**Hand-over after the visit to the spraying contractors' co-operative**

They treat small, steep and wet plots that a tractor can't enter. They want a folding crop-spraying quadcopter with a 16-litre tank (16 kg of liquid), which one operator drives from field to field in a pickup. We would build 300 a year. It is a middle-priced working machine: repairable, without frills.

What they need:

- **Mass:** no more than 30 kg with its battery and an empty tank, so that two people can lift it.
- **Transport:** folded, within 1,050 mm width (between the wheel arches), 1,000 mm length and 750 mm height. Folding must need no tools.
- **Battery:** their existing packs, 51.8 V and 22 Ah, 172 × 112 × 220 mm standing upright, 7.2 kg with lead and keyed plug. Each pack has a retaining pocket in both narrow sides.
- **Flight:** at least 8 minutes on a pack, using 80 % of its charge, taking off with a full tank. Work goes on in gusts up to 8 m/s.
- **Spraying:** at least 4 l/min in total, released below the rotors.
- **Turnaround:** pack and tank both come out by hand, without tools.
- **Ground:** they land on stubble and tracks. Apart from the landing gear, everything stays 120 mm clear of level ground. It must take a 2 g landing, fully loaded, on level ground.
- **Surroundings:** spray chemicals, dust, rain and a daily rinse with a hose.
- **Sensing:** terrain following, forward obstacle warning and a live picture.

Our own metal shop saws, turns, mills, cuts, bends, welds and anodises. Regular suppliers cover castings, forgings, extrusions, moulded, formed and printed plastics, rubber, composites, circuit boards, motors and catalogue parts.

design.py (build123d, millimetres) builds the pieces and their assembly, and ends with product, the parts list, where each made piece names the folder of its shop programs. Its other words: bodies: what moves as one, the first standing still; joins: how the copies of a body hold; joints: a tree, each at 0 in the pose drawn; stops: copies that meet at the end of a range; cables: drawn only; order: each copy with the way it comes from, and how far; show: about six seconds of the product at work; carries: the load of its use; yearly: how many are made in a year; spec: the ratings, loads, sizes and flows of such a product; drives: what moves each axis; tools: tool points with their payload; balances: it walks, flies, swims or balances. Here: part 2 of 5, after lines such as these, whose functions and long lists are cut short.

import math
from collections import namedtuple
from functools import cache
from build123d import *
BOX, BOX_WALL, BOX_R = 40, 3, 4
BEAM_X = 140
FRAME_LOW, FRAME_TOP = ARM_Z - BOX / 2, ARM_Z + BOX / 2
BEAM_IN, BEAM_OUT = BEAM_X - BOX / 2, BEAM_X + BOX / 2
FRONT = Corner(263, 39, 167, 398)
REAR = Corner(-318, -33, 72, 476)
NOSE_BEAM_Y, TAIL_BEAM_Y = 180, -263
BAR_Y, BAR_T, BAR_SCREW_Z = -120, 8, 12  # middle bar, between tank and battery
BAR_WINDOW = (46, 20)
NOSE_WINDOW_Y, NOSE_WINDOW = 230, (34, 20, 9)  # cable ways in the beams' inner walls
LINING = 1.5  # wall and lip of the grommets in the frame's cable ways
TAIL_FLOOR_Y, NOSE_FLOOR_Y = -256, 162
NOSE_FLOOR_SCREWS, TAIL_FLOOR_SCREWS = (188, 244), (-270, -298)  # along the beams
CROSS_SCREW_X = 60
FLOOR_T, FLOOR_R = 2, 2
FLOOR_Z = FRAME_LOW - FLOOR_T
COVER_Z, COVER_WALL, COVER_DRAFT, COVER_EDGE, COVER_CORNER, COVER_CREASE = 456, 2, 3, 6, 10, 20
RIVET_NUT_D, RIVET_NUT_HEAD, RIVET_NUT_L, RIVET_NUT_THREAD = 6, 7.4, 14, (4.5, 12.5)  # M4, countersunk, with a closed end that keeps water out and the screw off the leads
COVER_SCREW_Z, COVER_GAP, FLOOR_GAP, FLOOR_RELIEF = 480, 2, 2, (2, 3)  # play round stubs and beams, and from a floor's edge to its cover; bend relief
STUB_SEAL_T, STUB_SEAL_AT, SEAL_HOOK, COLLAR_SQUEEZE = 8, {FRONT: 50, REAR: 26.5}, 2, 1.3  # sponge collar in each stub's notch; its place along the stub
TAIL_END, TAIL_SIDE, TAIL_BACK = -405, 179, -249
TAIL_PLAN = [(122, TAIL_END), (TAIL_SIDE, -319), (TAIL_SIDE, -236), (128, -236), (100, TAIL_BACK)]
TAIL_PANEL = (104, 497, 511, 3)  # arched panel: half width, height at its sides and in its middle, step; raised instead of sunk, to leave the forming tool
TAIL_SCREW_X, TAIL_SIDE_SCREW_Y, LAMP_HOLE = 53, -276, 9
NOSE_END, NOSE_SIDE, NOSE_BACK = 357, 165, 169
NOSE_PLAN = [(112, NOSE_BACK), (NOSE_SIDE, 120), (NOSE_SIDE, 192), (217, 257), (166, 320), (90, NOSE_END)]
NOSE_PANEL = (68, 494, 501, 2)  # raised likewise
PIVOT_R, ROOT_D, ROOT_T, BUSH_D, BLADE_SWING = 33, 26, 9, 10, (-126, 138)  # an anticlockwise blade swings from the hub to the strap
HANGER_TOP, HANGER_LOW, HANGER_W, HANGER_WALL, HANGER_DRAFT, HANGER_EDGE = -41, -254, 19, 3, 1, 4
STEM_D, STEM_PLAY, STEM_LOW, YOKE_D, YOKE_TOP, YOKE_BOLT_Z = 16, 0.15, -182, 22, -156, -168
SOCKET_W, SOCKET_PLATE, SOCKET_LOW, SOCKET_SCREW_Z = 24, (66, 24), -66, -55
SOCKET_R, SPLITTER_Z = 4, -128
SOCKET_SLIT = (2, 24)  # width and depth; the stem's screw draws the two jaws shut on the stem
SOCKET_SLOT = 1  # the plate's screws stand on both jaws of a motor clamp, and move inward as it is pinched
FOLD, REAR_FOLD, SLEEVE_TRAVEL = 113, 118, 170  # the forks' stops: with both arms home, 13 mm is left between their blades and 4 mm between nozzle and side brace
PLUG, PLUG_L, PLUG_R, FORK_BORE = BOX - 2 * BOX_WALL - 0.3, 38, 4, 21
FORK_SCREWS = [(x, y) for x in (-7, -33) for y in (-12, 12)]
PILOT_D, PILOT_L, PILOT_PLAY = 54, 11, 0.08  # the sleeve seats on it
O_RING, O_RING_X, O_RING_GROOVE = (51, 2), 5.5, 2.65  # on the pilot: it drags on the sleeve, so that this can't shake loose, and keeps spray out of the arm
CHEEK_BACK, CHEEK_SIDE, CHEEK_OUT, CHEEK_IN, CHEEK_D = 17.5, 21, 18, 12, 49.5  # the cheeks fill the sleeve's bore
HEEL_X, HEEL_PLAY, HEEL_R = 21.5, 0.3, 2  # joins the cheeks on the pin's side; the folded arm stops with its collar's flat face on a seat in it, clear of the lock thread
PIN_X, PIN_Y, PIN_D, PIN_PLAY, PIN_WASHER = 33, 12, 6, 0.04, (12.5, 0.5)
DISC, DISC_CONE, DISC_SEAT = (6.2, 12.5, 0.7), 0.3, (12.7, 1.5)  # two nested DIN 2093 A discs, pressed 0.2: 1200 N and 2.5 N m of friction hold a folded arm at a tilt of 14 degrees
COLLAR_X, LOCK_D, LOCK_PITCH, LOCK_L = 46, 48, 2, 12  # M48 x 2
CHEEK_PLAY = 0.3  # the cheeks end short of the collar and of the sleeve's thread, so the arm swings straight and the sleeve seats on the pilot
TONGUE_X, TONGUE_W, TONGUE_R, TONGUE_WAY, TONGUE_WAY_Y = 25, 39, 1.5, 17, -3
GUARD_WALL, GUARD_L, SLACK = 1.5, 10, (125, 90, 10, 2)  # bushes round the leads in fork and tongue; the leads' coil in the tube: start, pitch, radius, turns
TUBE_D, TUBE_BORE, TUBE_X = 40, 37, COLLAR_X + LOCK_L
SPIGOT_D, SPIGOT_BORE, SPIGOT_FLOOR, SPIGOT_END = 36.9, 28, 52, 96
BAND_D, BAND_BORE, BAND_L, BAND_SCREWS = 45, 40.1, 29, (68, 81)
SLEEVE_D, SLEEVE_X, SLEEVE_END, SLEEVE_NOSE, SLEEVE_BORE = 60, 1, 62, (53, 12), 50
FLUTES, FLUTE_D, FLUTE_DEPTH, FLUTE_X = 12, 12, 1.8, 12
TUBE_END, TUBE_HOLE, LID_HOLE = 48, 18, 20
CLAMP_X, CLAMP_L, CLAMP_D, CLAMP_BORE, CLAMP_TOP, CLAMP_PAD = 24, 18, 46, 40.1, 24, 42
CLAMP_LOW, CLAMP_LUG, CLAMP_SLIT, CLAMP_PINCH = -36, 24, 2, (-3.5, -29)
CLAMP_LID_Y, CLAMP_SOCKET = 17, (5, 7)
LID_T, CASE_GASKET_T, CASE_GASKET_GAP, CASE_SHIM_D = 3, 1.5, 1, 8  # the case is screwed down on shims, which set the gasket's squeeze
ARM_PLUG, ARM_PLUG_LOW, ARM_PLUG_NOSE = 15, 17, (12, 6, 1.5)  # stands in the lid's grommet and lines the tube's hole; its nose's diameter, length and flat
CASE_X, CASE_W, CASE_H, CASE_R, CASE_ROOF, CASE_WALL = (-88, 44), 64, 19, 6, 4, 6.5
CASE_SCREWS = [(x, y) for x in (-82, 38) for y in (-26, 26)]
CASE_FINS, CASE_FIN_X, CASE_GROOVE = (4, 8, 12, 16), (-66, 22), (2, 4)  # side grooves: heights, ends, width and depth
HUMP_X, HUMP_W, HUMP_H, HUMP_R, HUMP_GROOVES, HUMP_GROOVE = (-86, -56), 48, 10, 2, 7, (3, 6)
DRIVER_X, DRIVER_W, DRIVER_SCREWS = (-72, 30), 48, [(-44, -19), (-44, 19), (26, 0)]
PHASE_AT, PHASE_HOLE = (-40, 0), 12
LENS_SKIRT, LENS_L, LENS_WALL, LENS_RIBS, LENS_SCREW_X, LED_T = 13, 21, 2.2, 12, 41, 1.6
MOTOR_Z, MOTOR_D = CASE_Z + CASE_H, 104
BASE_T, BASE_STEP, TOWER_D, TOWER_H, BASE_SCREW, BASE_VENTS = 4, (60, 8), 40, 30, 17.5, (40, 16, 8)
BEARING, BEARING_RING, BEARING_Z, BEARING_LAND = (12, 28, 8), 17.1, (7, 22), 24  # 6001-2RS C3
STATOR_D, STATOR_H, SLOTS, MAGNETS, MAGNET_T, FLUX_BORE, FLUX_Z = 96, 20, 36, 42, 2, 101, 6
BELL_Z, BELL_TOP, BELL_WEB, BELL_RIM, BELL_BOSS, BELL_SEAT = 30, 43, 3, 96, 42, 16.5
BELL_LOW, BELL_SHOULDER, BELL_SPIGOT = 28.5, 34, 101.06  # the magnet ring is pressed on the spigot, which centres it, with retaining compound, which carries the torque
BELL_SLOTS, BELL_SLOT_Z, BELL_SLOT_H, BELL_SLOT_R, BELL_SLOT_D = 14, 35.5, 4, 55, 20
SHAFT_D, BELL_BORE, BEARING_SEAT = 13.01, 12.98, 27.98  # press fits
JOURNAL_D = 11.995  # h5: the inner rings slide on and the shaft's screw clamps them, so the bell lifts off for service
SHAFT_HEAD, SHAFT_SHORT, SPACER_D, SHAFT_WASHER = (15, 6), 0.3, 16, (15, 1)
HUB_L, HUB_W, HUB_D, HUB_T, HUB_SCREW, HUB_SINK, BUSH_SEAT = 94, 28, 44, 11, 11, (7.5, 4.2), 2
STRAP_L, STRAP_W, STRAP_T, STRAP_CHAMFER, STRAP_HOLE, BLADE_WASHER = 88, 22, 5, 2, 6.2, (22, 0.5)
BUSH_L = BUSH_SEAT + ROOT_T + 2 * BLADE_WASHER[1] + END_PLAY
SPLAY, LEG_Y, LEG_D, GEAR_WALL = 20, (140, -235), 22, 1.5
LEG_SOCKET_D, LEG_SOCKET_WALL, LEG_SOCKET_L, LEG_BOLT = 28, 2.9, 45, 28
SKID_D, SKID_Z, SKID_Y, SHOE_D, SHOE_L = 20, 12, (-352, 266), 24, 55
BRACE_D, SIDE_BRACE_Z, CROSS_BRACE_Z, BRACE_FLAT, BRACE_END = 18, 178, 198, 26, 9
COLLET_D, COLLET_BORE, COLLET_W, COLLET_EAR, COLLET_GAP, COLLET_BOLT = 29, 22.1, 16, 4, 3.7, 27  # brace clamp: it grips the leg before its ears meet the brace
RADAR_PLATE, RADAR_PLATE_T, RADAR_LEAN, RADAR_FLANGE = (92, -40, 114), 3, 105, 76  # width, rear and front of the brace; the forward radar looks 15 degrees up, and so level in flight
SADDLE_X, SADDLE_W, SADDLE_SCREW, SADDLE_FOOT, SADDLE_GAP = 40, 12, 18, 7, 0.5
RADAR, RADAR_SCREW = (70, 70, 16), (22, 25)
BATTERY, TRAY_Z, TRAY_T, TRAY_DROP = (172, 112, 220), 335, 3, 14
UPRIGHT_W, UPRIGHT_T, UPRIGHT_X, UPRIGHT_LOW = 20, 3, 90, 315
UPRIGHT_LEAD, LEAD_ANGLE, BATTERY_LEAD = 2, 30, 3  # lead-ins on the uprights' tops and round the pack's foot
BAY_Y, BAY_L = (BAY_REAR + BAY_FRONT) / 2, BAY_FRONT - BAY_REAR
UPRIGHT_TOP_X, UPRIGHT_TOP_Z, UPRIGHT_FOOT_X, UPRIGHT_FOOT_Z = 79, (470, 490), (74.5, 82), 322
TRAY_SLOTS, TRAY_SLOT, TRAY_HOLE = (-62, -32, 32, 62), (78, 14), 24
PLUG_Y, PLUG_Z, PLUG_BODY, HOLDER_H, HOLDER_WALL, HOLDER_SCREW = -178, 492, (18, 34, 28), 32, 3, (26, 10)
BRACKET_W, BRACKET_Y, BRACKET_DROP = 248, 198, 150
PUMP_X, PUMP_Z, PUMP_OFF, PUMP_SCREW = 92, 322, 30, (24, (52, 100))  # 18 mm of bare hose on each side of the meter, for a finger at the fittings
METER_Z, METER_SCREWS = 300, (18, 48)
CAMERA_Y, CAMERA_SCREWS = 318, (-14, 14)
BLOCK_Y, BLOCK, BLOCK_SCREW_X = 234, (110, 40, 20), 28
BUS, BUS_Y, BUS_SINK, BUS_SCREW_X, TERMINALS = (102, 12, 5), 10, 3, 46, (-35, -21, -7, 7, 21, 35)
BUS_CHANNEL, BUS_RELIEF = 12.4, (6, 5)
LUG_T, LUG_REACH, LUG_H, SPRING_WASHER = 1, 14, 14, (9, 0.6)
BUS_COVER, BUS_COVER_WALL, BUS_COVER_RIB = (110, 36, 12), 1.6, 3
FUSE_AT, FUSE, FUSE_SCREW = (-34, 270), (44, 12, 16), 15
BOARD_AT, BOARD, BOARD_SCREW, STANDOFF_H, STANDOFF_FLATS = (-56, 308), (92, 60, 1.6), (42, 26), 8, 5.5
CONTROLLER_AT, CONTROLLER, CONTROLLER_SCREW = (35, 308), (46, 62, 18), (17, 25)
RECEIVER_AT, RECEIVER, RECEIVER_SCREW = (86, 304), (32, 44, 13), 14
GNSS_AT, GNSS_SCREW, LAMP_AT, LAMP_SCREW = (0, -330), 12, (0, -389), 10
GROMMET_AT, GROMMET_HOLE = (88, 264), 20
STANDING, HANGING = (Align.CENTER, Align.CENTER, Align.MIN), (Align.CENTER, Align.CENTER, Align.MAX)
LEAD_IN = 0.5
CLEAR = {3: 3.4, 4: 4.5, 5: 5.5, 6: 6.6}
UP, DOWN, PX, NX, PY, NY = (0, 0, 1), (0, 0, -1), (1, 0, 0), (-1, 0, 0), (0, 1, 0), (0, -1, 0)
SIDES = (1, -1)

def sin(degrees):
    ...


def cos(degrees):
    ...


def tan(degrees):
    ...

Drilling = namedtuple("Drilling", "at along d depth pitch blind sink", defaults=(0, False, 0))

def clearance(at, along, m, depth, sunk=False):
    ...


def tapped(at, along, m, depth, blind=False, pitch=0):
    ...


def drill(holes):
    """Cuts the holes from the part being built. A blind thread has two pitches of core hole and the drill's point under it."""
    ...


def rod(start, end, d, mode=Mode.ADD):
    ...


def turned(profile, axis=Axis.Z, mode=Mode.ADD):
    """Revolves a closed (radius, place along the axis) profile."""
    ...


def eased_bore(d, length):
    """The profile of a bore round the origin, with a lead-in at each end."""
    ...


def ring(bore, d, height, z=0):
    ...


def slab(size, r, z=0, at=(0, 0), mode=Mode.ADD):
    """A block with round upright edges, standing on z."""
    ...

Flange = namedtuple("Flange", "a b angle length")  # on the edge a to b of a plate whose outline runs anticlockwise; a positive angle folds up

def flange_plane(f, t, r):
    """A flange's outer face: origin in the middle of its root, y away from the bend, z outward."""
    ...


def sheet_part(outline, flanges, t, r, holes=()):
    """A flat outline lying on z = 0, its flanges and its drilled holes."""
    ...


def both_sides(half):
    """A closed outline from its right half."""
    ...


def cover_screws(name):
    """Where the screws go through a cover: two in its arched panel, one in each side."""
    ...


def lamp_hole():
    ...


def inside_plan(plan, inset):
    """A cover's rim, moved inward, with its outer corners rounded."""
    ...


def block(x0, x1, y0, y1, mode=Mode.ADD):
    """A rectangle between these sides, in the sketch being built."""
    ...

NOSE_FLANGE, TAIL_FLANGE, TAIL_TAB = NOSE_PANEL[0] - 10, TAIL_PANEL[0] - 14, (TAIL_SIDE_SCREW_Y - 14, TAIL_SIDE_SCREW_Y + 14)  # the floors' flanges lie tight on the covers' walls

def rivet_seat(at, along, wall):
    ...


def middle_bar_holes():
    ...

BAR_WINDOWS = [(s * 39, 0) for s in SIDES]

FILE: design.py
def middle_bar_outline():
    with BuildSketch() as outline:
        Rectangle(2 * BEAM_IN, BOX)
        with Locations(BAR_WINDOWS):
            RectangleRounded(*BAR_WINDOW, 6, mode=Mode.SUBTRACT)
    return outline.sketch


@cache
def make_middle_bar():
    with BuildPart() as part:
        extrude(Plane.XZ * middle_bar_outline(), amount=BAR_T / 2, both=True)
        drill(sum(middle_bar_holes(), []))
    return part.part


def flange_line(wall, step=0):
    """Where a floor's bend begins, so that its flange lies against the inside of a cover's wall."""
    reach = FLOOR_R + FLOOR_T
    return abs(wall) - (COVER_WALL - step + reach + (FLOOR_Z + reach - COVER_Z) * sin(COVER_DRAFT)) / cos(COVER_DRAFT)


def floor_seats(screws):
    return [rivet_seat(s.at + s.along * COVER_WALL - Vector(0, 0, FLOOR_Z), s.along, FLOOR_T) for s in screws]


def around(at, half):
    return [(at[0] + a * half[0], at[1] + b * half[1]) for a in SIDES for b in SIDES]


NOSE_FLOOR_FIXINGS = [(s * BEAM_X, y) for s in SIDES for y in NOSE_FLOOR_SCREWS]
BRACKET_FIXINGS = [(s * CROSS_SCREW_X, NOSE_BEAM_Y) for s in SIDES]
TAIL_FLOOR_FIXINGS = [(s * BEAM_X, y) for s in SIDES for y in TAIL_FLOOR_SCREWS] + [(s * CROSS_SCREW_X, TAIL_FLOOR_SCREWS[0]) for s in SIDES]
BLOCK_FIXINGS = [(s * BLOCK_SCREW_X, BLOCK_Y) for s in SIDES]
CAMERA_FIXINGS = [(0, CAMERA_Y + y) for y in CAMERA_SCREWS]
NOSE_UNIT_FIXINGS = around(CONTROLLER_AT, CONTROLLER_SCREW) + [(RECEIVER_AT[0], RECEIVER_AT[1] + s * RECEIVER_SCREW) for s in SIDES] + [(FUSE_AT[0] + s * FUSE_SCREW, FUSE_AT[1]) for s in SIDES]
TAIL_UNIT_FIXINGS = [(x + s * half, y) for (x, y), half in ((GNSS_AT, GNSS_SCREW), (LAMP_AT, LAMP_SCREW)) for s in SIDES]
GROMMETS = [(s * GROMMET_AT[0], GROMMET_AT[1]) for s in SIDES]


def nose_floor_sheet():
    """Outline, flanges, thickness, bend radius and drilled holes."""
    y, half, (wide, deep) = flange_line(NOSE_END, NOSE_PANEL[3]), NOSE_FLANGE, FLOOR_RELIEF
    with BuildSketch() as outline:
        add(inside_plan(NOSE_PLAN, COVER_WALL + FLOOR_GAP))
        block(-BEAM_OUT, BEAM_OUT, NOSE_FLOOR_Y, NOSE_BEAM_Y)
        block(-500, 500, 0, NOSE_FLOOR_Y, Mode.SUBTRACT)
        block(-half - wide, half + wide, y - deep, 500, Mode.SUBTRACT)
        block(-half, half, y - deep, y)
        for places, d in ((BLOCK_FIXINGS + CAMERA_FIXINGS, CLEAR[4]), (NOSE_FLOOR_FIXINGS + BRACKET_FIXINGS + NOSE_UNIT_FIXINGS + around(BOARD_AT, BOARD_SCREW), CLEAR[3]), (GROMMETS, GROMMET_HOLE)):
            with Locations(places):
                Circle(d / 2, mode=Mode.SUBTRACT)
    return outline.sketch, [Flange((half, y), (-half, y), 90 + COVER_DRAFT, 28)], FLOOR_T, FLOOR_R, floor_seats(cover_screws("nose")[:2])


def tail_floor_sheet():
    y, x, half, tab, (wide, deep) = -flange_line(TAIL_END, TAIL_PANEL[3]), flange_line(TAIL_SIDE), TAIL_FLANGE, TAIL_TAB, FLOOR_RELIEF
    with BuildSketch() as outline:
        add(inside_plan(TAIL_PLAN, COVER_WALL + FLOOR_GAP))
        block(SEAL_HOOK - BEAM_OUT, BEAM_OUT - SEAL_HOOK, TAIL_FLOOR_Y, 0, Mode.SUBTRACT)
        block(-half - wide, half + wide, y + deep, -500, Mode.SUBTRACT)
        block(-half, half, y + deep, y)
        for s in SIDES:
            block(s * (x - deep), s * 500, tab[0] - wide, tab[1] + wide, Mode.SUBTRACT)
            block(s * (x - deep), s * x, *tab)
        with Locations(TAIL_FLOOR_FIXINGS + TAIL_UNIT_FIXINGS):
            Circle(CLEAR[3] / 2, mode=Mode.SUBTRACT)
    flanges = [Flange(a, b, 90 + COVER_DRAFT, 28) for a, b in (((-half, y), (half, y)), ((x, tab[0]), (x, tab[1])), ((-x, tab[1]), (-x, tab[0])))]
    lamp = lamp_hole()
    return outline.sketch, flanges, FLOOR_T, FLOOR_R, floor_seats(cover_screws("tail")) + [lamp._replace(at=Vector(lamp.at) + lamp.along * COVER_WALL - Vector(0, 0, FLOOR_Z))]


@cache
def make_nose_floor():
    return sheet_part(*nose_floor_sheet())


@cache
def make_tail_floor():
    return sheet_part(*tail_floor_sheet())


TRAY_FIXINGS = [s * x for s in SIDES for x in UPRIGHT_FOOT_X] + [0]


def tray_sheet():
    x, face = BATTERY[0] / 2, BAY_L / 2 - UPRIGHT_T
    y = face - 2 * TRAY_T
    with BuildSketch() as outline:
        Rectangle(2 * x, 2 * y)
        Circle(TRAY_HOLE / 2, mode=Mode.SUBTRACT)
        with Locations([(at, 0) for at in TRAY_SLOTS]):
            SlotOverall(*TRAY_SLOT, rotation=90, mode=Mode.SUBTRACT)
    holes = [tapped((at, s * face, UPRIGHT_FOOT_Z - TRAY_Z + TRAY_T), (0, -s, 0), 3, TRAY_T) for s in SIDES for at in TRAY_FIXINGS]
    return outline.sketch, [Flange((s * x, s * y), (-s * x, s * y), -90, TRAY_DROP) for s in SIDES], TRAY_T, TRAY_T, holes


@cache
def make_battery_tray():
    return sheet_part(*tray_sheet())


def upright_holes(side):
    """side: 1 or -1 for a corner, 0 for a middle one. The face that is screwed on lies in y = 0."""
    tops, feet = (UPRIGHT_TOP_Z, UPRIGHT_FOOT_X) if side else (UPRIGHT_TOP_Z[:1], [0])
    return ([clearance((side * (UPRIGHT_TOP_X - UPRIGHT_X), UPRIGHT_T, z), NY, 3, UPRIGHT_T, True) for z in tops],
            [clearance((side * (x - UPRIGHT_X), 0, UPRIGHT_FOOT_Z), PY, 3, UPRIGHT_T) for x in feet])


def upright(side):
    w, t = UPRIGHT_W, UPRIGHT_T
    with BuildPart() as part:
        with BuildSketch(Plane.XY.offset(UPRIGHT_LOW)):
            if side:
                Polygon(*[(-side * x, y) for x, y in ((0, 0), (w, 0), (w, t), (t, t), (t, w), (0, w))][::-side], align=None)
            else:
                Rectangle(w, t, align=(Align.CENTER, Align.MIN))
        extrude(amount=FRAME_TOP - UPRIGHT_LOW)
        for z, out in ((FRAME_TOP - UPRIGHT_LEAD / tan(LEAD_ANGLE), 0), (FRAME_TOP, UPRIGHT_LEAD)):
            with BuildSketch(Plane((-side * (w + t), w + t, z))):
                RectangleRounded(2 * (w + out), 2 * (w + out), LEAD_IN + out)
        loft(ruled=True, mode=Mode.SUBTRACT)
        drill(sum(upright_holes(side), []))
    return part.part


@cache
def make_right_upright():
    return upright(1)


@cache
def make_left_upright():
    return upright(-1)


@cache
def make_middle_upright():
    return upright(0)


def holder_holes():
    return [clearance((HOLDER_WALL, a * HOLDER_SCREW[0], b * HOLDER_SCREW[1] + HOLDER_H / 2), NX, 3, HOLDER_WALL) for a in SIDES for b in SIDES]


@cache
def make_plug_holder():
    """Holds the main socket on the right beam; its back lies in x = 0."""
    deep, wide, high = PLUG_BODY
    with BuildPart() as part:
        Box(HOLDER_WALL, 2 * HOLDER_SCREW[0] + 10, HOLDER_H, align=(Align.MIN, Align.CENTER, Align.MIN))
        middle = (HOLDER_WALL + deep / 2, 0)
        slab((deep + 2 * HOLDER_WALL, wide + 2 * HOLDER_WALL, HOLDER_H), 3, 0, middle)
        slab((deep + 0.4, wide + 0.4, high), 4.2, HOLDER_H - high, middle, Mode.SUBTRACT)
        slab((deep - 6, wide - 6, HOLDER_H), 4, 0, middle, Mode.SUBTRACT)
        with BuildSketch(Plane.YZ.offset(deep)):
            with Locations((0, 12), (0, 22)):
                SlotOverall(24, 4)
        extrude(amount=3 * HOLDER_WALL, mode=Mode.SUBTRACT)
        drill(holder_holes())
    return part.part


def pump_bracket_fixings():
    """On the bracket's hanging face: x, z."""
    return [(s * PUMP_X + a * PUMP_SCREW[0], PUMP_Z + z) for s in SIDES for a in SIDES for z in PUMP_SCREW[1]], [(0, METER_Z + z) for z in METER_SCREWS]


def pump_bracket_sheet():
    x, y, z = BRACKET_W / 2, BRACKET_Y - FLOOR_R - FLOOR_T, FLOOR_Z - FLOOR_T
    with BuildSketch() as outline:
        Polygon((-x, NOSE_FLOOR_Y + 4), (x, NOSE_FLOOR_Y + 4), (x, y), (-x, y), align=None)
        with Locations(BRACKET_FIXINGS):
            Circle(CLEAR[3] / 2, mode=Mode.SUBTRACT)
    pumps, meter = pump_bracket_fixings()
    holes = [clearance((a, BRACKET_Y - FLOOR_T, b - z), PY, m, FLOOR_T) for places, m in ((pumps, 4), (meter, 3)) for a, b in places]
    holes += [Drilling((s * 30, BRACKET_Y - FLOOR_T, -drop), PY, 25, FLOOR_T) for s in SIDES for drop in (32, 70)]
    return outline.sketch, [Flange((x, y), (-x, y), -90, BRACKET_DROP)], FLOOR_T, FLOOR_R, holes


@cache
def make_pump_bracket():
    return sheet_part(*pump_bracket_sheet())


def block_holes():
    """From above: threads for the bars and their cover, and room for the terminal screws. From below: threads for the floor's screws."""
    top = BLOCK[2] - BUS_SINK
    return ([tapped((a * BUS_SCREW_X, b * BUS_Y, top), DOWN, 4, 12.2, True) for a in SIDES for b in SIDES] + [tapped((s * BUS_SCREW_X, 0, BLOCK[2]), DOWN, 3, 9, True) for s in SIDES], [(x, b * BUS_Y) for x in TERMINALS for b in SIDES],
            [tapped((s * BLOCK_SCREW_X, 0, 0), UP, 4, 11.2, True) for s in SIDES])


@cache
def make_terminal_block():
    bars, reliefs, floor = block_holes()
    with BuildPart() as part:
        Box(*BLOCK, align=STANDING)
        with Locations([(0, s * BUS_Y, BLOCK[2]) for s in SIDES]):
            Box(BLOCK[0], BUS_CHANNEL, BUS_SINK, align=HANGING, mode=Mode.SUBTRACT)
        with Locations([(x, y, BLOCK[2]) for x, y in reliefs]):
            Cylinder(BUS_RELIEF[0] / 2, BUS_SINK + BUS_RELIEF[1], align=HANGING, mode=Mode.SUBTRACT)
        drill(bars + floor)
    return part.part


def bus_bar_holes():
    return [clearance((s * BUS_SCREW_X, 0, BUS[2]), DOWN, 4, BUS[2]) for s in SIDES] + [tapped((x, 0, BUS[2]), DOWN, 5, BUS[2]) for x in TERMINALS]


@cache
def make_bus_bar():
    with BuildPart() as part:
        Box(*BUS, align=STANDING)
        drill(bus_bar_holes())
    return part.part


def bus_cover_holes():
    return [clearance((s * BUS_SCREW_X, 0, BUS_COVER[2]), DOWN, 3, BUS_COVER[2]) for s in SIDES]


@cache
def make_bus_cover():
    """Hood over both bars, with a rib between the poles and a notch for each lug's tongue."""
    (long, wide, high), wall = BUS_COVER, BUS_COVER_WALL
    with BuildPart() as part:
        slab(BUS_COVER, 2)
        with BuildSketch():
            Rectangle(long - 2 * wall, wide - 2 * wall)
            Rectangle(long, BUS_COVER_RIB, mode=Mode.SUBTRACT)
            with Locations([(s * BUS_SCREW_X, 0) for s in SIDES]):
                Circle(3.5, mode=Mode.SUBTRACT)
        extrude(amount=high - wall, mode=Mode.SUBTRACT)
        with Locations([(x, s * wide / 2) for x in TERMINALS for s in SIDES]):
            Box(10.6, 3 * wall, BUS[2] - BUS_SINK + LUG_T + 0.4, align=STANDING, mode=Mode.SUBTRACT)
        drill(bus_cover_holes())
    return part.part


@cache
def make_power_board():
    with BuildPart() as part:
        slab(BOARD, 2)
        with Locations(around((0, 0), BOARD_SCREW)):
            Hole(1.6)
    return part.part


# ================================================================ Landing gear

def down_leg(z):
    """How far down a leg's axis a height lies."""
    return (FRAME_LOW - z) / cos(SPLAY)


def leg_x(z):
    return BEAM_X + (FRAME_LOW - z) * tan(SPLAY)


LEG_L, LEG_SPAN = down_leg(SKID_Z), LEG_Y[0] - LEG_Y[1]


def leg_tube(d, wall, length):
    """Hangs down Z from a mitre that lies flat under the beam; +X is outward."""
    with BuildPart() as part:
        add(ring(d - 2 * wall, d, length + d, -length))
        split(bisect_by=Plane((0, 0, 0), z_dir=(-sin(SPLAY), 0, -cos(SPLAY))))
        drill(leg_holes(d))
    return part.part


def leg_holes(d):
    return [clearance((d / 2, 0, -LEG_BOLT), NX, 4, d)]


@cache
def make_leg_socket():
    return leg_tube(LEG_SOCKET_D, LEG_SOCKET_WALL, LEG_SOCKET_L)


@cache
def make_leg():
    with BuildPart() as part:
        add(leg_tube(LEG_D, GEAR_WALL, LEG_L))
        rod((0, -LEG_D, -LEG_L), (0, LEG_D, -LEG_L), SKID_D, Mode.SUBTRACT)
    return part.part


@cache
def make_skid():
    return ring(SKID_D - 2 * GEAR_WALL, SKID_D, SKID_Y[1] - SKID_Y[0])


SIDE_BRACE_END = 7.5  # from a leg's axis


def side_brace_holes():
    return [Drilling((BRACE_D / 2, 0, 30), NX, 3, GEAR_WALL)]  # vents the weld


@cache
def make_side_brace():
    with BuildPart() as part:
        add(ring(BRACE_D - 2 * GEAR_WALL, BRACE_D, LEG_SPAN - 2 * SIDE_BRACE_END, SIDE_BRACE_END))
        for z in (0, LEG_SPAN):
            rod((-BRACE_D, 0, z), (BRACE_D, 0, z), LEG_D, Mode.SUBTRACT)
        drill(side_brace_holes())
    return part.part


COLLET_Z = CROSS_BRACE_Z + COLLET_BOLT * sin(SPLAY)
BRACE_BOLT_X = leg_x(COLLET_Z) - COLLET_BOLT * cos(SPLAY)


def cross_brace_holes():
    drains = [Drilling((s * (BRACE_BOLT_X - 60), 0, -BRACE_D / 2), UP, 3, GEAR_WALL) for s in SIDES]
    return [clearance((s * BRACE_BOLT_X, GEAR_WALL, 0), NY, 5, 2 * GEAR_WALL) for s in SIDES] + drains + [Drilling((SADDLE_X, 0, -BRACE_D / 2), UP, 2.3, GEAR_WALL)]


@cache
def make_cross_brace():
    """A tube along X with both ends pressed flat."""
    end, thick = BRACE_BOLT_X + BRACE_END, 2 * GEAR_WALL
    flat, wide = end - BRACE_FLAT, math.pi * (BRACE_D - GEAR_WALL) / 2 + GEAR_WALL
    full = flat - 1.2 * BRACE_D
    with BuildPart() as half:
        for inset, mode in ((0, Mode.ADD), (GEAR_WALL, Mode.SUBTRACT)):
            for x, w, t in ((full, BRACE_D + 0.01, BRACE_D), (flat, wide, thick + 0.02 * bool(inset))):
                with BuildSketch(Plane.YZ.offset(x)):
                    SlotOverall(w - 2 * inset, t - 2 * inset, rotation=90)
            loft(ruled=True, mode=mode)
        with BuildSketch(Plane.YZ.offset(flat)):
            SlotOverall(wide, thick, rotation=90)
        extrude(amount=BRACE_FLAT)
    with BuildPart() as part:
        turned([(BRACE_D / 2 - GEAR_WALL, -full), (BRACE_D / 2, -full), (BRACE_D / 2, full), (BRACE_D / 2 - GEAR_WALL, full)], Axis.X)
        add([half.part, half.part.rotate(Axis.Z, 180)])
        drill(cross_brace_holes())
    return part.part


def brace_clamp_outline():
    with BuildSketch() as outline:
        Circle(COLLET_D / 2)
        Rectangle(COLLET_BOLT + COLLET_W / 2, COLLET_GAP + 2 * COLLET_EAR, align=(Align.MAX, Align.CENTER))
        fillet([v for v in outline.vertices() if -COLLET_D / 2 < v.X < 0], 5.5)
    return outline.sketch


def brace_clamp_holes():
    wide = COLLET_GAP + 2 * COLLET_EAR
    return [clearance((-COLLET_BOLT, wide / 2, 0), NY, 5, wide)]


@cache
def make_brace_clamp():
    with BuildPart() as part:
        extrude(brace_clamp_outline(), amount=COLLET_W / 2, both=True)
        turned(eased_bore(COLLET_BORE, COLLET_W), mode=Mode.SUBTRACT)
        Box(2 * COLLET_BOLT, COLLET_GAP, COLLET_W, align=(Align.MAX, Align.CENTER, Align.CENTER), mode=Mode.SUBTRACT)
        drill(brace_clamp_holes())
    return part.part


RADAR_FLANGE_ON = Flange((RADAR_PLATE[0] / 2, RADAR_PLATE[2]), (-RADAR_PLATE[0] / 2, RADAR_PLATE[2]), RADAR_LEAN, RADAR_FLANGE)
SADDLE_FIXINGS = around((0, 0), (SADDLE_X, SADDLE_SCREW))


def forward_radar_plane():
    return flange_plane(RADAR_FLANGE_ON, RADAR_PLATE_T, RADAR_PLATE_T).location * Pos(0, RADAR_FLANGE - RADAR[1] / 2, 0)


def radar_plate_sheet():
    wide, rear, front = RADAR_PLATE
    with BuildSketch() as outline:
        Polygon((-wide / 2, rear), (wide / 2, rear), (wide / 2, front), (-wide / 2, front), align=None)
        fillet([v for v in outline.vertices() if v.Y < 0], 8)
        with Locations(around((0, 0), RADAR_SCREW)):
            Circle(CLEAR[3] / 2, mode=Mode.SUBTRACT)
        with Locations(SADDLE_FIXINGS):
            Circle(CLEAR[4] / 2, mode=Mode.SUBTRACT)
        with Locations((SADDLE_X, 0)):  # for the screw that keeps the radars level
            Circle(CLEAR[3] / 2, mode=Mode.SUBTRACT)
        with Locations((0, front - 24)):
            SlotOverall(60, 16, mode=Mode.SUBTRACT)
    face = Plane(forward_radar_plane())
    holes = [clearance(face.from_local_coords((x, y, -RADAR_PLATE_T)), face.z_dir, 3, RADAR_PLATE_T) for x, y in around((0, 0), RADAR_SCREW)]
    return outline.sketch, [RADAR_FLANGE_ON], RADAR_PLATE_T, RADAR_PLATE_T, holes


@cache
def make_radar_plate():
    return sheet_part(*radar_plate_sheet())


def saddle_outline():
    """Round the brace's axis; y is up."""
    low, r = SADDLE_GAP - BRACE_D / 2, BRACE_D / 2
    with BuildSketch() as outline:
        Circle(r + 3)
        with Locations((0, low)):
            Rectangle(2 * SADDLE_SCREW + 10, SADDLE_FOOT, align=(Align.CENTER, Align.MIN))
            Rectangle(4 * r, 2 * r, align=(Align.CENTER, Align.MAX), mode=Mode.SUBTRACT)
        Circle(r, mode=Mode.SUBTRACT)
        Rectangle(2 * r, r, align=(Align.CENTER, Align.MAX), mode=Mode.SUBTRACT)
        fillet([v for v in outline.vertices() if r < abs(v.X) < r + 4 and v.Y > low + 1], 4.5)
    return outline.sketch


def saddle_holes():
    return [tapped((s * SADDLE_SCREW, SADDLE_GAP - BRACE_D / 2, 0), PY, 4, SADDLE_FOOT) for s in SIDES]


@cache
def make_radar_saddle():
    with BuildPart() as part:
        extrude(saddle_outline(), amount=SADDLE_W / 2, both=True)
        drill(saddle_holes())
    return part.part


# ================================================================ Arm fold

FORK_TURNED = [(0, 0), (PILOT_D / 2, 0), (PILOT_D / 2, PILOT_L - 0.5), (PILOT_D / 2 - 0.5, PILOT_L), (0, PILOT_L)]
CHEEK_END = COLLAR_X - CHEEK_PLAY
OPEN_STOP = -round(math.degrees(math.atan2(CHEEK_PLAY, CHEEK_BACK + PIN_Y)), 2)  # just past straight, the collar meets the cheeks' far corners
HEEL_SEAT_D, HEEL_RELIEF = LOCK_D + 2 * HEEL_PLAY, (TONGUE_W + 2 * HEEL_PLAY, 2 * CHEEK_IN, HEEL_R)  # room for the collar and for the tongue's flank


def heel_seat(fold):
    """The face of the tongue's collar at this fold: origin on the arm's axis, z along the arm, x toward the heel."""
    return Plane(Pos(PIN_X, PIN_Y) * Rot(0, 0, fold) * Pos(COLLAR_X - PIN_X, -PIN_Y) * Plane.YZ.location)


def pin_bore(height):
    return Drilling((PIN_X, PIN_Y, height / 2), DOWN, PIN_D, height)


def fork_holes():
    return [tapped((x, y, s * PLUG / 2), (0, 0, -s), 4, 8.2, True) for x, y in FORK_SCREWS for s in SIDES]


def hinge_fork(fold):
    with BuildPart() as part:
        with BuildSketch(Plane.YZ):
            RectangleRounded(PLUG, PLUG, PLUG_R)
        extrude(amount=-PLUG_L)
        chamfer(part.edges().group_by(Axis.X)[0], 2 * LEAD_IN)
        turned(FORK_TURNED, Axis.X)
        turned([(O_RING[0] / 2, O_RING_X), (PILOT_D, O_RING_X), (PILOT_D, O_RING_X + O_RING_GROOVE), (O_RING[0] / 2, O_RING_X + O_RING_GROOVE)], Axis.X, Mode.SUBTRACT)
        with BuildSketch([Plane.XY.offset(z) for z in (CHEEK_IN, -CHEEK_OUT)]):
            Polygon((PILOT_L, -CHEEK_BACK), (CHEEK_END, -CHEEK_BACK), (CHEEK_END, PIN_Y), (CHEEK_END + PIN_Y - CHEEK_SIDE, CHEEK_SIDE), (PILOT_L, CHEEK_SIDE), align=None)
        extrude(amount=CHEEK_OUT - CHEEK_IN)
        with BuildSketch(Plane.YZ.offset(PILOT_L)):
            Rectangle(CHEEK_SIDE, 2 * CHEEK_IN, align=(Align.MIN, Align.CENTER))
            Circle(CHEEK_IN, mode=Mode.SUBTRACT)
        extrude(amount=HEEL_X - PILOT_L)
        with BuildSketch(heel_seat(fold)):
            Circle(HEEL_SEAT_D / 2)
        extrude(amount=LOCK_L, mode=Mode.SUBTRACT)
        with BuildSketch(heel_seat(fold)):
            RectangleRounded(*HEEL_RELIEF)
        extrude(amount=PIN_X - COLLAR_X, mode=Mode.SUBTRACT)
        turned([(CHEEK_D / 2, PILOT_L), (PILOT_D, PILOT_L), (PILOT_D, COLLAR_X), (CHEEK_D / 2, COLLAR_X)], Axis.X, Mode.SUBTRACT)
        rod((-PLUG_L, 0, 0), (PILOT_L, 0, 0), FORK_BORE, Mode.SUBTRACT)
        drill(fork_holes() + [pin_bore(2 * CHEEK_OUT)])
    return part.part


@cache
def make_fork():
    return hinge_fork(FOLD)


@cache
def make_rear_fork():
    return hinge_fork(REAR_FOLD)


TONGUE_H = 2 * (CHEEK_IN - PIN_WASHER[1])
TONGUE_OUTSIDE = [(LOCK_D / 2, COLLAR_X), (LOCK_D / 2, TUBE_X - 1.2), (LOCK_D / 2 - 1.2, TUBE_X), (SPIGOT_D / 2, TUBE_X), (SPIGOT_D / 2, SPIGOT_END - 1), (SPIGOT_D / 2 - 1, SPIGOT_END)]
TONGUE_INSIDE = [(SPIGOT_BORE / 2, SPIGOT_END), (SPIGOT_BORE / 2, SPIGOT_FLOOR), (0, SPIGOT_FLOOR)]


def tongue_holes():
    return [tapped((x, s * SPIGOT_D / 2, 0), (0, -s, 0), 3, 5) for x in BAND_SCREWS for s in SIDES]


@cache
def make_tongue():
    with BuildPart() as part:
        turned([(0, COLLAR_X), *TONGUE_OUTSIDE, *TONGUE_INSIDE], Axis.X)
        with BuildSketch(Plane.YZ.offset(TONGUE_X)):
            RectangleRounded(TONGUE_W, TONGUE_H, TONGUE_R)
        extrude(amount=COLLAR_X - TONGUE_X)
        rod((TONGUE_X, TONGUE_WAY_Y, 0), (SPIGOT_FLOOR, TONGUE_WAY_Y, 0), TONGUE_WAY, Mode.SUBTRACT)
        with Locations((PIN_X, PIN_Y, TONGUE_H / 2)):
            Cylinder(DISC_SEAT[0] / 2, DISC_SEAT[1], align=HANGING, mode=Mode.SUBTRACT)
        drill(tongue_holes() + [pin_bore(TONGUE_H)])
    return part.part


def chamfered(d, low, high, c=0.3, bore=0):
    """The profile of a plain pin or bush with broken outer edges."""
    return [(bore / 2, low), (d / 2 - c, low), (d / 2, low + c), (d / 2, high - c), (d / 2 - c, high), (bore / 2, high)]


PIN_TURNED = chamfered(PIN_D - PIN_PLAY, -CHEEK_OUT, CHEEK_OUT)


def pin_holes():
    return [tapped((0, 0, s * CHEEK_OUT), (0, 0, -s), 4, 9.5, True) for s in SIDES]


@cache
def make_hinge_pin():
    with BuildPart() as part:
        turned(PIN_TURNED)
        drill(pin_holes())
    return part.part


BAND_OUTSIDE = chamfered(BAND_D, TUBE_X, TUBE_X + BAND_L, 0.8)[1:-1]
BAND_INSIDE = [(BAND_BORE / 2 + LEAD_IN, TUBE_X), (BAND_BORE / 2, TUBE_X + LEAD_IN), (BAND_BORE / 2, TUBE_X + BAND_L)]


def band_holes():
    return [clearance((x, s * BAND_D / 2, 0), (0, -s, 0), 3, 3, True) for x in BAND_SCREWS for s in SIDES]


@cache
def make_tube_band():
    with BuildPart() as part:
        turned(BAND_OUTSIDE + BAND_INSIDE[::-1], Axis.X)
        drill(band_holes())
    return part.part


SLEEVE_OUTSIDE = [(SLEEVE_D / 2 - 0.8, SLEEVE_X), (SLEEVE_D / 2, SLEEVE_X + 0.8), (SLEEVE_D / 2, SLEEVE_END - SLEEVE_NOSE[1]), (SLEEVE_NOSE[0] / 2, SLEEVE_END)]
SLEEVE_PILOT = (PILOT_D + PILOT_PLAY) / 2
SLEEVE_INSIDE = [(SLEEVE_PILOT + 0.8, SLEEVE_X), (SLEEVE_PILOT, SLEEVE_X + 2), (SLEEVE_PILOT, PILOT_L), (SLEEVE_BORE / 2, PILOT_L), (SLEEVE_BORE / 2, COLLAR_X), (LOCK_D / 2, COLLAR_X), (LOCK_D / 2, SLEEVE_END)]


@cache
def make_lock_sleeve():
    with BuildPart() as part:
        turned(SLEEVE_OUTSIDE + SLEEVE_INSIDE[::-1], Axis.X)
        with BuildSketch(Plane.YZ.offset(FLUTE_X)):
            with PolarLocations(SLEEVE_D / 2 - FLUTE_DEPTH + FLUTE_D / 2, FLUTES):
                Circle(FLUTE_D / 2)
        extrude(amount=SLEEVE_END, mode=Mode.SUBTRACT)
    return part.part


def arm_tube(corner):
    with BuildPart() as part:
        turned([(TUBE_BORE / 2, TUBE_X), (TUBE_D / 2, TUBE_X), (TUBE_D / 2, corner.arm + TUBE_END), (TUBE_BORE / 2, corner.arm + TUBE_END)], Axis.X)
        drill([clearance((x, s * TUBE_D / 2, 0), (0, -s, 0), 3, 2) for x in BAND_SCREWS for s in SIDES]
              + [Drilling((corner.arm + LENS_SCREW_X, s * TUBE_D / 2, 0), (0, -s, 0), 2.3, 2) for s in SIDES] + [Drilling((corner.arm, 0, TUBE_D / 2), DOWN, TUBE_HOLE, 5)]
              + [Drilling((corner.arm + s * CLAMP_X, s * TUBE_D / 2, 0), (0, -s, 0), 4.1, 2) for s in SIDES])
    return part.part


@cache
def make_front_tube():
    return arm_tube(FRONT)


@cache
def make_rear_tube():
    return arm_tube(REAR)


# ================================================================ Motor pod

def motor_clamp_outline():
    """Across the tube; y is up."""
    with BuildSketch() as outline:
        Circle(CLAMP_D / 2)
        Polygon(*both_sides([(CLAMP_LUG / 2, CLAMP_LOW), (CLAMP_LUG / 2, 0), (CLAMP_PAD / 2, 0), (CLAMP_PAD / 2, CLAMP_TOP)]), align=None)
        fillet([v for v in outline.vertices() if CLAMP_LOW + 1 < v.Y < CLAMP_TOP - 1], 5.5)
    return outline.sketch


def locating_hole():
    """For the screw that goes on through the tube's wall, and so places and clocks the pod."""
    return tapped((0, CLAMP_D / 2, 0), NY, 4, (CLAMP_D - CLAMP_BORE) / 2 + 0.2)

def motor_clamp_holes():
    x, z = CLAMP_PINCH
    jaw = (CLAMP_LUG - CLAMP_SLIT) / 2
    return ([clearance((x, CLAMP_LUG / 2, z), NY, 4, jaw), tapped((x, -CLAMP_LUG / 2, z), PY, 4, jaw)] + [tapped((0, s * CLAMP_LID_Y, CLAMP_TOP), DOWN, 4, 8.2, True) for s in SIDES]
            + [tapped((CLAMP_SOCKET[0], s * CLAMP_SOCKET[1], CLAMP_LOW), UP, 3, 7.5, True) for s in SIDES] + [locating_hole()])


@cache
def make_motor_clamp():
    with BuildPart() as part:
        extrude(Plane.YZ * motor_clamp_outline(), amount=CLAMP_L / 2, both=True)
        turned(eased_bore(CLAMP_BORE, CLAMP_L), Axis.X, Mode.SUBTRACT)
        Box(CLAMP_L, CLAMP_SLIT, -CLAMP_LOW, align=HANGING, mode=Mode.SUBTRACT)
        drill(motor_clamp_holes())
    return part.part


CASE_L, CASE_MID = CASE_X[1] - CASE_X[0], (sum(CASE_X) / 2, 0)


def case_outline():
    with BuildSketch() as outline:
        with Locations(CASE_MID):
            RectangleRounded(CASE_L, CASE_W, CASE_R)
    return outline.sketch


def case_pocket():
    """The controller's room, which leaves a boss at each corner."""
    with BuildSketch() as pocket:
        with Locations(CASE_MID):
            Rectangle(CASE_L - 24, CASE_W - 2 * CASE_WALL)
            Rectangle(CASE_L - 8, CASE_W - 28)
        fillet([v for v in pocket.vertices() if abs(v.Y) > CASE_W / 2 - CASE_WALL - 0.1 or abs(v.X - CASE_MID[0]) > CASE_L / 2 - 4.1], 5.5)
    return pocket.sketch


def lid_holes():
    return [clearance((x, y, LID_T), DOWN, 4, LID_T, True) for x, y in around((0, 0), (CLAMP_X, CLAMP_LID_Y))]


def case_lid_sheet():
    with BuildSketch() as outline:
        add(case_outline())
        Circle(LID_HOLE / 2, mode=Mode.SUBTRACT)
        with Locations(CASE_SCREWS):
            Circle(CLEAR[4] / 2, mode=Mode.SUBTRACT)
    return outline.sketch, [], LID_T, 0, lid_holes()


@cache
def make_case_lid():
    return sheet_part(*case_lid_sheet())


@cache
def make_case_gasket():
    with BuildPart() as part:
        with BuildSketch():
            add(case_outline())
            add(case_pocket(), mode=Mode.SUBTRACT)
            with Locations(CASE_SCREWS):
                Circle(CASE_SHIM_D / 2 + 0.1, mode=Mode.SUBTRACT)
        extrude(amount=CASE_GASKET_T)
    return part.part


def case_holes():
    """All from below: lid, motor, controller, phase leads."""
    roof = CASE_H - CASE_ROOF
    return ([tapped((x, y, 0), UP, 4, 10, True) for x, y in CASE_SCREWS], [clearance((x, y, roof), UP, 4, CASE_ROOF, True) for x, y in around((0, 0), (BASE_SCREW, BASE_SCREW))],
            [tapped((x, y, roof), UP, 3, CASE_ROOF) for x, y in DRIVER_SCREWS], [Drilling((*PHASE_AT, roof), UP, PHASE_HOLE, CASE_ROOF)])


HUMP_MID, HUMP_L = (sum(HUMP_X) / 2, 0), HUMP_X[1] - HUMP_X[0]
HUMP_GROOVE_Y = [2 * HUMP_GROOVE[0] * (k - HUMP_GROOVES // 2) for k in range(HUMP_GROOVES)]
CASE_GROOVE_R = 16


@cache
def make_controller_case():
    wide, deep = CASE_GROOVE
    with BuildPart() as part:
        extrude(case_outline(), amount=CASE_H)
        slab((HUMP_L, HUMP_W, HUMP_H), HUMP_R, CASE_H, HUMP_MID)
        extrude(case_pocket(), amount=CASE_H - CASE_ROOF, mode=Mode.SUBTRACT)
        with Locations([(HUMP_MID[0], y, CASE_H + HUMP_H) for y in HUMP_GROOVE_Y]):
            Box(HUMP_L, *HUMP_GROOVE, align=HANGING, mode=Mode.SUBTRACT)
        with BuildSketch([Plane.XY.offset(z - wide / 2) for z in CASE_FINS]):
            with Locations([(sum(CASE_FIN_X) / 2, s * (CASE_W / 2 - deep + CASE_GROOVE_R)) for s in SIDES]):
                SlotCenterToCenter(CASE_FIN_X[1] - CASE_FIN_X[0], 2 * CASE_GROOVE_R)
        extrude(amount=wide, mode=Mode.SUBTRACT)
        drill(sum(case_holes(), []))
    return part.part


BASE_OUTSIDE = [(MOTOR_D / 2, 0), (MOTOR_D / 2, BASE_T), (BASE_STEP[0] / 2, BASE_T), (BASE_STEP[0] / 2, BASE_STEP[1]), (TOWER_D / 2, BASE_STEP[1]), (TOWER_D / 2, TOWER_H - 0.5), (TOWER_D / 2 - 0.5, TOWER_H)]
BASE_UPPER = [(BEARING_SEAT / 2 + 0.5, TOWER_H), (BEARING_SEAT / 2, TOWER_H - 0.5), (BEARING_SEAT / 2, BEARING_Z[1]), (BEARING_LAND / 2, BEARING_Z[1])]
BASE_LOWER = [(BEARING_SEAT / 2 + 0.5, 0), (BEARING_SEAT / 2, 0.5), (BEARING_SEAT / 2, BEARING_Z[0] + BEARING[2]), (BEARING_LAND / 2, BEARING_Z[0] + BEARING[2])]


def base_holes():
    r, d, count = BASE_VENTS
    return ([tapped((x, y, 0), UP, 4, BASE_STEP[1]) for x, y in around((0, 0), (BASE_SCREW, BASE_SCREW))],
            [Drilling((r * cos(360 * k / count), r * sin(360 * k / count), 0), UP, d, BASE_T) for k in range(count)])


@cache
def make_motor_base():
    with BuildPart() as part:
        turned(BASE_OUTSIDE + BASE_UPPER + BASE_LOWER[::-1])
        drill(sum(base_holes(), []))
    return part.part


BELL_OUTSIDE = [(BELL_SPIGOT / 2 - 0.3, BELL_LOW), (BELL_SPIGOT / 2, BELL_LOW + 0.8), (BELL_SPIGOT / 2, BELL_SHOULDER), (MOTOR_D / 2, BELL_SHOULDER), (MOTOR_D / 2, BELL_TOP - 1.5), (MOTOR_D / 2 - 1.5, BELL_TOP)]
BELL_BOSS_Z = BELL_Z + 1.5
HUB_FIXINGS, HUB_PIVOTS = around((0, 0), (HUB_SCREW, HUB_SCREW)), [(s * PIVOT_R, 0) for s in SIDES]


def bell_holes():
    return [tapped((x, y, BELL_TOP), DOWN, 4, BELL_TOP - BELL_BOSS_Z) for x, y in HUB_FIXINGS]


@cache
def make_motor_bell():
    bore, web = BELL_BORE / 2, BELL_TOP - BELL_WEB
    with BuildPart() as part:
        turned(BELL_OUTSIDE + [(bore + 0.4, BELL_TOP), (bore, BELL_TOP - 0.4), (bore, BELL_Z), (BELL_SEAT / 2, BELL_Z), (BELL_SEAT / 2, BELL_BOSS_Z), (BELL_BOSS / 2, BELL_BOSS_Z), (BELL_BOSS / 2, web), (BELL_RIM / 2, web), (BELL_RIM / 2, BELL_LOW)])
        with BuildSketch(Plane.XY.offset(BELL_SLOT_Z)):
            with PolarLocations(BELL_SLOT_R, BELL_SLOTS):
                Circle(BELL_SLOT_D / 2)
        extrude(amount=BELL_SLOT_H, mode=Mode.SUBTRACT)
        drill(bell_holes())
    return part.part


SHAFT_LOW = BEARING_Z[0] + SHAFT_SHORT
SHAFT_STEP = BELL_Z + 0.5
SHAFT_TURNED = (chamfered(JOURNAL_D, SHAFT_LOW, BELL_TOP, 0.5)[:3] + [(JOURNAL_D / 2, SHAFT_STEP), (SHAFT_D / 2, SHAFT_STEP + 1.5), (SHAFT_D / 2, BELL_TOP), (SHAFT_HEAD[0] / 2 - 0.02, BELL_TOP)]
                + chamfered(SHAFT_HEAD[0] - 0.04, 0, BELL_TOP + SHAFT_HEAD[1], 0.5)[3:])


def shaft_holes():
    return [tapped((0, 0, SHAFT_LOW), UP, 5, 11, True)]


@cache
def make_motor_shaft():
    with BuildPart() as part:
        turned(SHAFT_TURNED)
        drill(shaft_holes())
    return part.part


SPACER_TURNED = chamfered(SPACER_D, BEARING_Z[0] + BEARING[2], BEARING_Z[1], 0.3, BEARING[0] + 0.2)
BUSH_TURNED = chamfered(BUSH_D - 0.04, 0, BUSH_L, 0.2, 6.1)


@cache
def make_bearing_spacer():
    with BuildPart() as part:
        turned(SPACER_TURNED)
    return part.part


@cache
def make_blade_bush():
    with BuildPart() as part:
        turned(BUSH_TURNED)
    return part.part


def hub_outline():
    with BuildSketch() as outline:
        SlotOverall(HUB_L, HUB_W)
        Circle(HUB_D / 2)
        fillet([v for v in outline.vertices() if abs(v.X) < HUB_D / 2 and abs(v.Y) > 1], 8)
    return outline.sketch


@cache
def make_blade_hub():
    with BuildPart() as part:
        extrude(hub_outline(), amount=HUB_T)
        with Locations((0, 0, HUB_T)):
            Hole(SHAFT_HEAD[0] / 2)
            chamfer(part.edges(Select.LAST).sort_by(Axis.Z)[0], LEAD_IN)
            with Locations(HUB_FIXINGS):
                CounterBoreHole(CLEAR[4] / 2, HUB_SINK[0] / 2, HUB_SINK[1])
            with Locations(HUB_PIVOTS):
                CounterBoreHole(3, BUSH_D / 2, BUSH_SEAT)
    return part.part


@cache
def make_blade_strap():
    with BuildPart() as part:
        with BuildSketch():
            SlotOverall(STRAP_L, STRAP_W)
        extrude(amount=STRAP_T)
        chamfer(part.edges().group_by(Axis.Z)[-1], STRAP_CHAMFER)
        with Locations(HUB_PIVOTS):
            Hole(STRAP_HOLE / 2)
    return part.part


def lens_holes():
    return [Drilling((0, s * (TUBE_D / 2 + 0.2 + LENS_WALL), LENS_SCREW_X - TUBE_END), (0, -s, 0), 3.2, LENS_WALL + 0.3) for s in SIDES]


@cache
def lens_moulding():
    """A cup over the tube's end, which lies in z = 0; its step holds the lamp against the tube."""
    r, w, step = TUBE_D / 2 + 0.1, LENS_WALL, LED_T
    with BuildPart() as part:
        turned([(r + 0.15, -LENS_SKIRT), (r + w + 0.2, -LENS_SKIRT), (r + w, step + 1.5), (r + w - 2, step + 3.5), (r + w - 3, LENS_L - 3), (r + w - 6, LENS_L), (0, LENS_L),
                (0, LENS_L - w), (r + w - 7, LENS_L - w), (r - 3, LENS_L - 4), (r - 2, step), (r, step)])
        with BuildSketch(Plane.XY.offset(step + 1)):
            with PolarLocations(r + 0.2, LENS_RIBS, 360 / LENS_RIBS / 2):
                Rectangle(3, 2.2)
        extrude(amount=LENS_L - step - 6, taper=1)
    return part.part


@cache
def make_lamp_lens():
    with BuildPart() as part:
        add(lens_moulding())
        drill(lens_holes())
    return part.part


SOCKET_FIXINGS = around((0, 0), (CLAMP_X + CLAMP_SOCKET[0], CLAMP_SOCKET[1]))


def socket_slots():
    with BuildSketch() as slots:
        with Locations([(x, y - math.copysign(SOCKET_SLOT / 2, y)) for x, y in SOCKET_FIXINGS]):
            SlotCenterToCenter(SOCKET_SLOT, CLEAR[3], rotation=90)
    return slots.sketch


def hanger_socket_holes():
    wall = (SOCKET_W - STEM_D) / 2 + 0.5
    return [clearance((0, SOCKET_W / 2, SOCKET_SCREW_Z), NY, 4, wall), tapped((0, -SOCKET_W / 2, SOCKET_SCREW_Z), PY, 4, wall)]


@cache
def make_hanger_socket():
    with BuildPart() as part:
        slab((*SOCKET_PLATE, CLAMP_LOW - HANGER_TOP), SOCKET_R, HANGER_TOP)
        slab((SOCKET_W, SOCKET_W, HANGER_TOP - SOCKET_LOW), SOCKET_R, SOCKET_LOW)
        rod((0, 0, SOCKET_LOW), (0, 0, HANGER_TOP), STEM_D + STEM_PLAY, Mode.SUBTRACT)
        chamfer(part.faces().sort_by(Axis.Z)[0].inner_wires()[0].edges(), LEAD_IN)
        with Locations((0, 0, SOCKET_LOW)):
            Box(SOCKET_W, *SOCKET_SLIT, align=STANDING, mode=Mode.SUBTRACT)
        extrude(Plane.XY.offset(HANGER_TOP) * socket_slots(), amount=CLAMP_LOW - HANGER_TOP, dir=UP, mode=Mode.SUBTRACT)
        drill(hanger_socket_holes())
    return part.part


# ================================================================ Bought parts

HEADS = {"ISO4762": {3: (5.5, 3, 2.5), 4: (7, 4, 3), 5: (8.5, 5, 4), 6: (10, 6, 5)}, "ISO7380": {3: (5.7, 1.65, 2), 4: (7.6, 2.2, 2.5), 5: (9.5, 2.75, 3)},
         "ISO10642": {3: (6.72, 1.86, 2), 4: (8.96, 2.48, 2.5)}}  # diameter, height, key


@cache
def make_screw(name):
    kind, size = name.split()
    d, length = map(float, size.strip("M").split("x"))
    dk, k, key = HEADS[kind][d] if kind in HEADS else (5.5, 2.4, 2)
    top = {"ISO4762": [(d / 2, 0), (dk / 2, 0), (dk / 2, 0.9 * k), (0.45 * dk, k), (0, k)], "ISO10642": [(d / 2, -k), (dk / 2, 0), (0, 0)]}.get(
        kind, [(d / 2, 0), (dk / 2, 0), (dk / 2, 0.15 * k), (0.42 * dk, 0.55 * k), (0.26 * dk, k), (0, k)])
    with BuildPart() as part:
        turned([(0, -length), (0.38 * d, -length), (d / 2, 0.12 * d - length), *top])
        with BuildSketch(Plane.XY.offset(top[-1][1])):
            RegularPolygon(key / 2, 6, major_radius=False)
        extrude(amount=-0.55 * k, mode=Mode.SUBTRACT)
    return part.part


def hexagon(flats, height, z=0):
    with BuildSketch(Plane.XY.offset(z)) as plan:
        RegularPolygon(flats / 2, 6, major_radius=False)
    extrude(plan.sketch, amount=height)


@cache
def make_lock_nut(m):
    flats, body, high = {4: (7, 3.2, 5), 5: (8, 4.7, 6.2)}[m]
    with BuildPart() as part:
        hexagon(flats, body)
        Cylinder(0.46 * flats, high, align=STANDING)
        Hole(m / 2)
    return part.part


@cache
def make_washer(bore, d, t):
    return ring(bore, d, t)


@cache
def make_rivet_nut():
    r, head, (plain, floor) = RIVET_NUT_D / 2, RIVET_NUT_HEAD / 2, RIVET_NUT_THREAD
    with BuildPart() as part:
        turned([(2.2, 0), (head, 0), (r, r - head), (r, -RIVET_NUT_L), (0, -RIVET_NUT_L), (0, -floor), (2, -floor), (2, -plain), (2.2, -plain)])
        fillet(part.edges().group_by(Axis.Z)[0], 1.2)
    return part.part


@cache
def make_standoff():
    with BuildPart() as part:
        Cylinder(0.59 * STANDOFF_FLATS, STANDOFF_H, align=STANDING)
        chamfer(part.edges().filter_by(GeomType.CIRCLE), 0.08 * STANDOFF_FLATS)
        with BuildSketch():
            RegularPolygon(STANDOFF_FLATS / 2, 6, major_radius=False, rotation=30)
        extrude(amount=STANDOFF_H, mode=Mode.INTERSECT)
        Hole(1.5)
    return part.part


@cache
def make_grommet(hole, bore, flange, wall):
    """The wall lies under z = 0."""
    with BuildPart() as part:
        with Locations((0, 0, 1), (0, 0, -wall - 1)):
            Cylinder(flange / 2, 2)
        fillet(part.edges(), 0.8)
        Cylinder(hole / 2, wall, align=HANGING)
        Hole(bore / 2)
        fillet(part.edges().filter_by(GeomType.CIRCLE).filter_by(lambda e: abs(e.radius - bore / 2) < 0.01), 0.4)
    return part.part


@cache
def make_window_grommet():
    """The beam's wall lies under z = 0."""
    long, high, r = NOSE_WINDOW
    with BuildPart() as part:
        for z in (0, -BOX_WALL - 2):
            slab((long + 2 * LINING, high + 2 * LINING, 2), r + LINING, z)
        slab((long, high, BOX_WALL), r, -BOX_WALL)
        slab((long - 2 * LINING, high - 2 * LINING, BOX_WALL + 4), r - LINING, -BOX_WALL - 2, mode=Mode.SUBTRACT)
    return part.part


@cache
def make_sealed_grommet(hole, flange, wall, *leads):
    with BuildPart() as part:
        add(make_grommet(hole, hole - 5, flange, wall))
        with Locations((0, 0, -wall / 2)):
            Cylinder(hole / 2 - 1, wall)
        drill([Drilling((x, y, 0), DOWN, d, wall) for x, y, d in leads])
    return part.part


@cache
def make_lamp_window():
    """Shuts the status lamp's hole in the tail floor's flange, whose inside lies in z = 0"""
    with BuildPart() as part:
        turned([(0, 1), (LAMP_HOLE / 2 + 1.5, 1), (LAMP_HOLE / 2 + 1.5, 0), (LAMP_HOLE / 2 + 0.15, 0), (LAMP_HOLE / 2 + 0.15, -FLOOR_T), (0, -FLOOR_T)])
    return part.part


@cache
def make_lead_guard(hole):
    """Flanged bush with a round mouth; the face that it lies on is z = 0."""
    with BuildPart() as part:
        turned([(hole / 2 - GUARD_WALL, 2.5), (hole / 2 + 1.2, 2.5), (hole / 2 + 1.2, 0), (hole / 2 + 0.03, 0), (hole / 2 + 0.03, -GUARD_L), (hole / 2 - GUARD_WALL, -GUARD_L)])
        fillet(part.edges().group_by(Axis.Z)[-1].sort_by(SortBy.RADIUS)[0], 2)
    return part.part


@cache
def make_disc_spring():
    """Drawn unloaded, standing on its outer edge."""
    bore, d, t = DISC
    with BuildPart() as part:
        turned([(d / 2, 0), (d / 2, t), (bore / 2, t + DISC_CONE), (bore / 2, DISC_CONE)])
    return part.part


@cache
def make_o_ring():
    with BuildPart() as part:
        Torus(sum(O_RING) / 2, O_RING[1] / 2)
    return part.part


def arm_plug_nose(z, play=0):
    """The outline of the arm plug's nose, with the flat that keys it."""
    d, _, flat = ARM_PLUG_NOSE
    with BuildSketch(Plane.XY.offset(z)) as outline:
        Circle(d / 2 + play)
        block(d / 2 - flat + play, d, -d, d, Mode.SUBTRACT)
    return outline.sketch


ARM_PLUG_SEAT = CLAMP_TOP + LID_T + 2


@cache
def make_arm_plug():
    """The end of an arm's harness. The drive unit's socket comes down on it."""
    with BuildPart() as part:
        turned([(0, ARM_PLUG_LOW), (ARM_PLUG / 2 - 0.5, ARM_PLUG_LOW), (ARM_PLUG / 2 + 0.25, ARM_PLUG_LOW + 2), (ARM_PLUG / 2 + 0.25, ARM_PLUG_SEAT), (ARM_PLUG / 2 + 2, ARM_PLUG_SEAT), (ARM_PLUG / 2 + 2, ARM_PLUG_SEAT + 1), (0, ARM_PLUG_SEAT + 1)])
        extrude(arm_plug_nose(ARM_PLUG_SEAT + 1), amount=ARM_PLUG_NOSE[1])
        chamfer(part.edges().group_by(Axis.Z)[-1], 2 * LEAD_IN)
    return part.part


PHASE_LEAD_D, PHASE_LEADS = 4, [(2.7 * cos(a), 2.7 * sin(a)) for a in (0, 120, 240)]


@cache
def make_phase_seal():
    with BuildPart() as part:
        with Locations((0, 0, -CASE_ROOF / 2)):
            Cylinder(PHASE_HOLE / 2 + 0.5, CASE_ROOF - 1)
        with Locations(PHASE_LEADS):
            Hole(PHASE_LEAD_D / 2)
    return part.part


@cache
def make_bearing_inner():
    return ring(BEARING[0], BEARING_RING, BEARING[2])


@cache
def make_bearing_outer():
    return ring(BEARING_RING + 0.4, BEARING[1], BEARING[2])


@cache
def make_stator():
    """Laminations on a spoked carrier."""
    with BuildPart() as part:
        with BuildSketch(Plane.XY.offset(BASE_STEP[1])):
            Circle(STATOR_D / 2)
            Circle(STATOR_D / 2 - 1.5, mode=Mode.SUBTRACT)
            with PolarLocations(STATOR_D / 2, SLOTS, 180 / SLOTS):
                Rectangle(5, 2, mode=Mode.SUBTRACT)
            with PolarLocations(40, SLOTS):
                Rectangle(14, 3)
            Circle(34)
            with PolarLocations(26.5, 8):
                SlotOverall(14, 6, rotation=90, mode=Mode.SUBTRACT)
            Circle(TOWER_D / 2 + 0.03, mode=Mode.SUBTRACT)
        extrude(amount=STATOR_H)
    return part.part
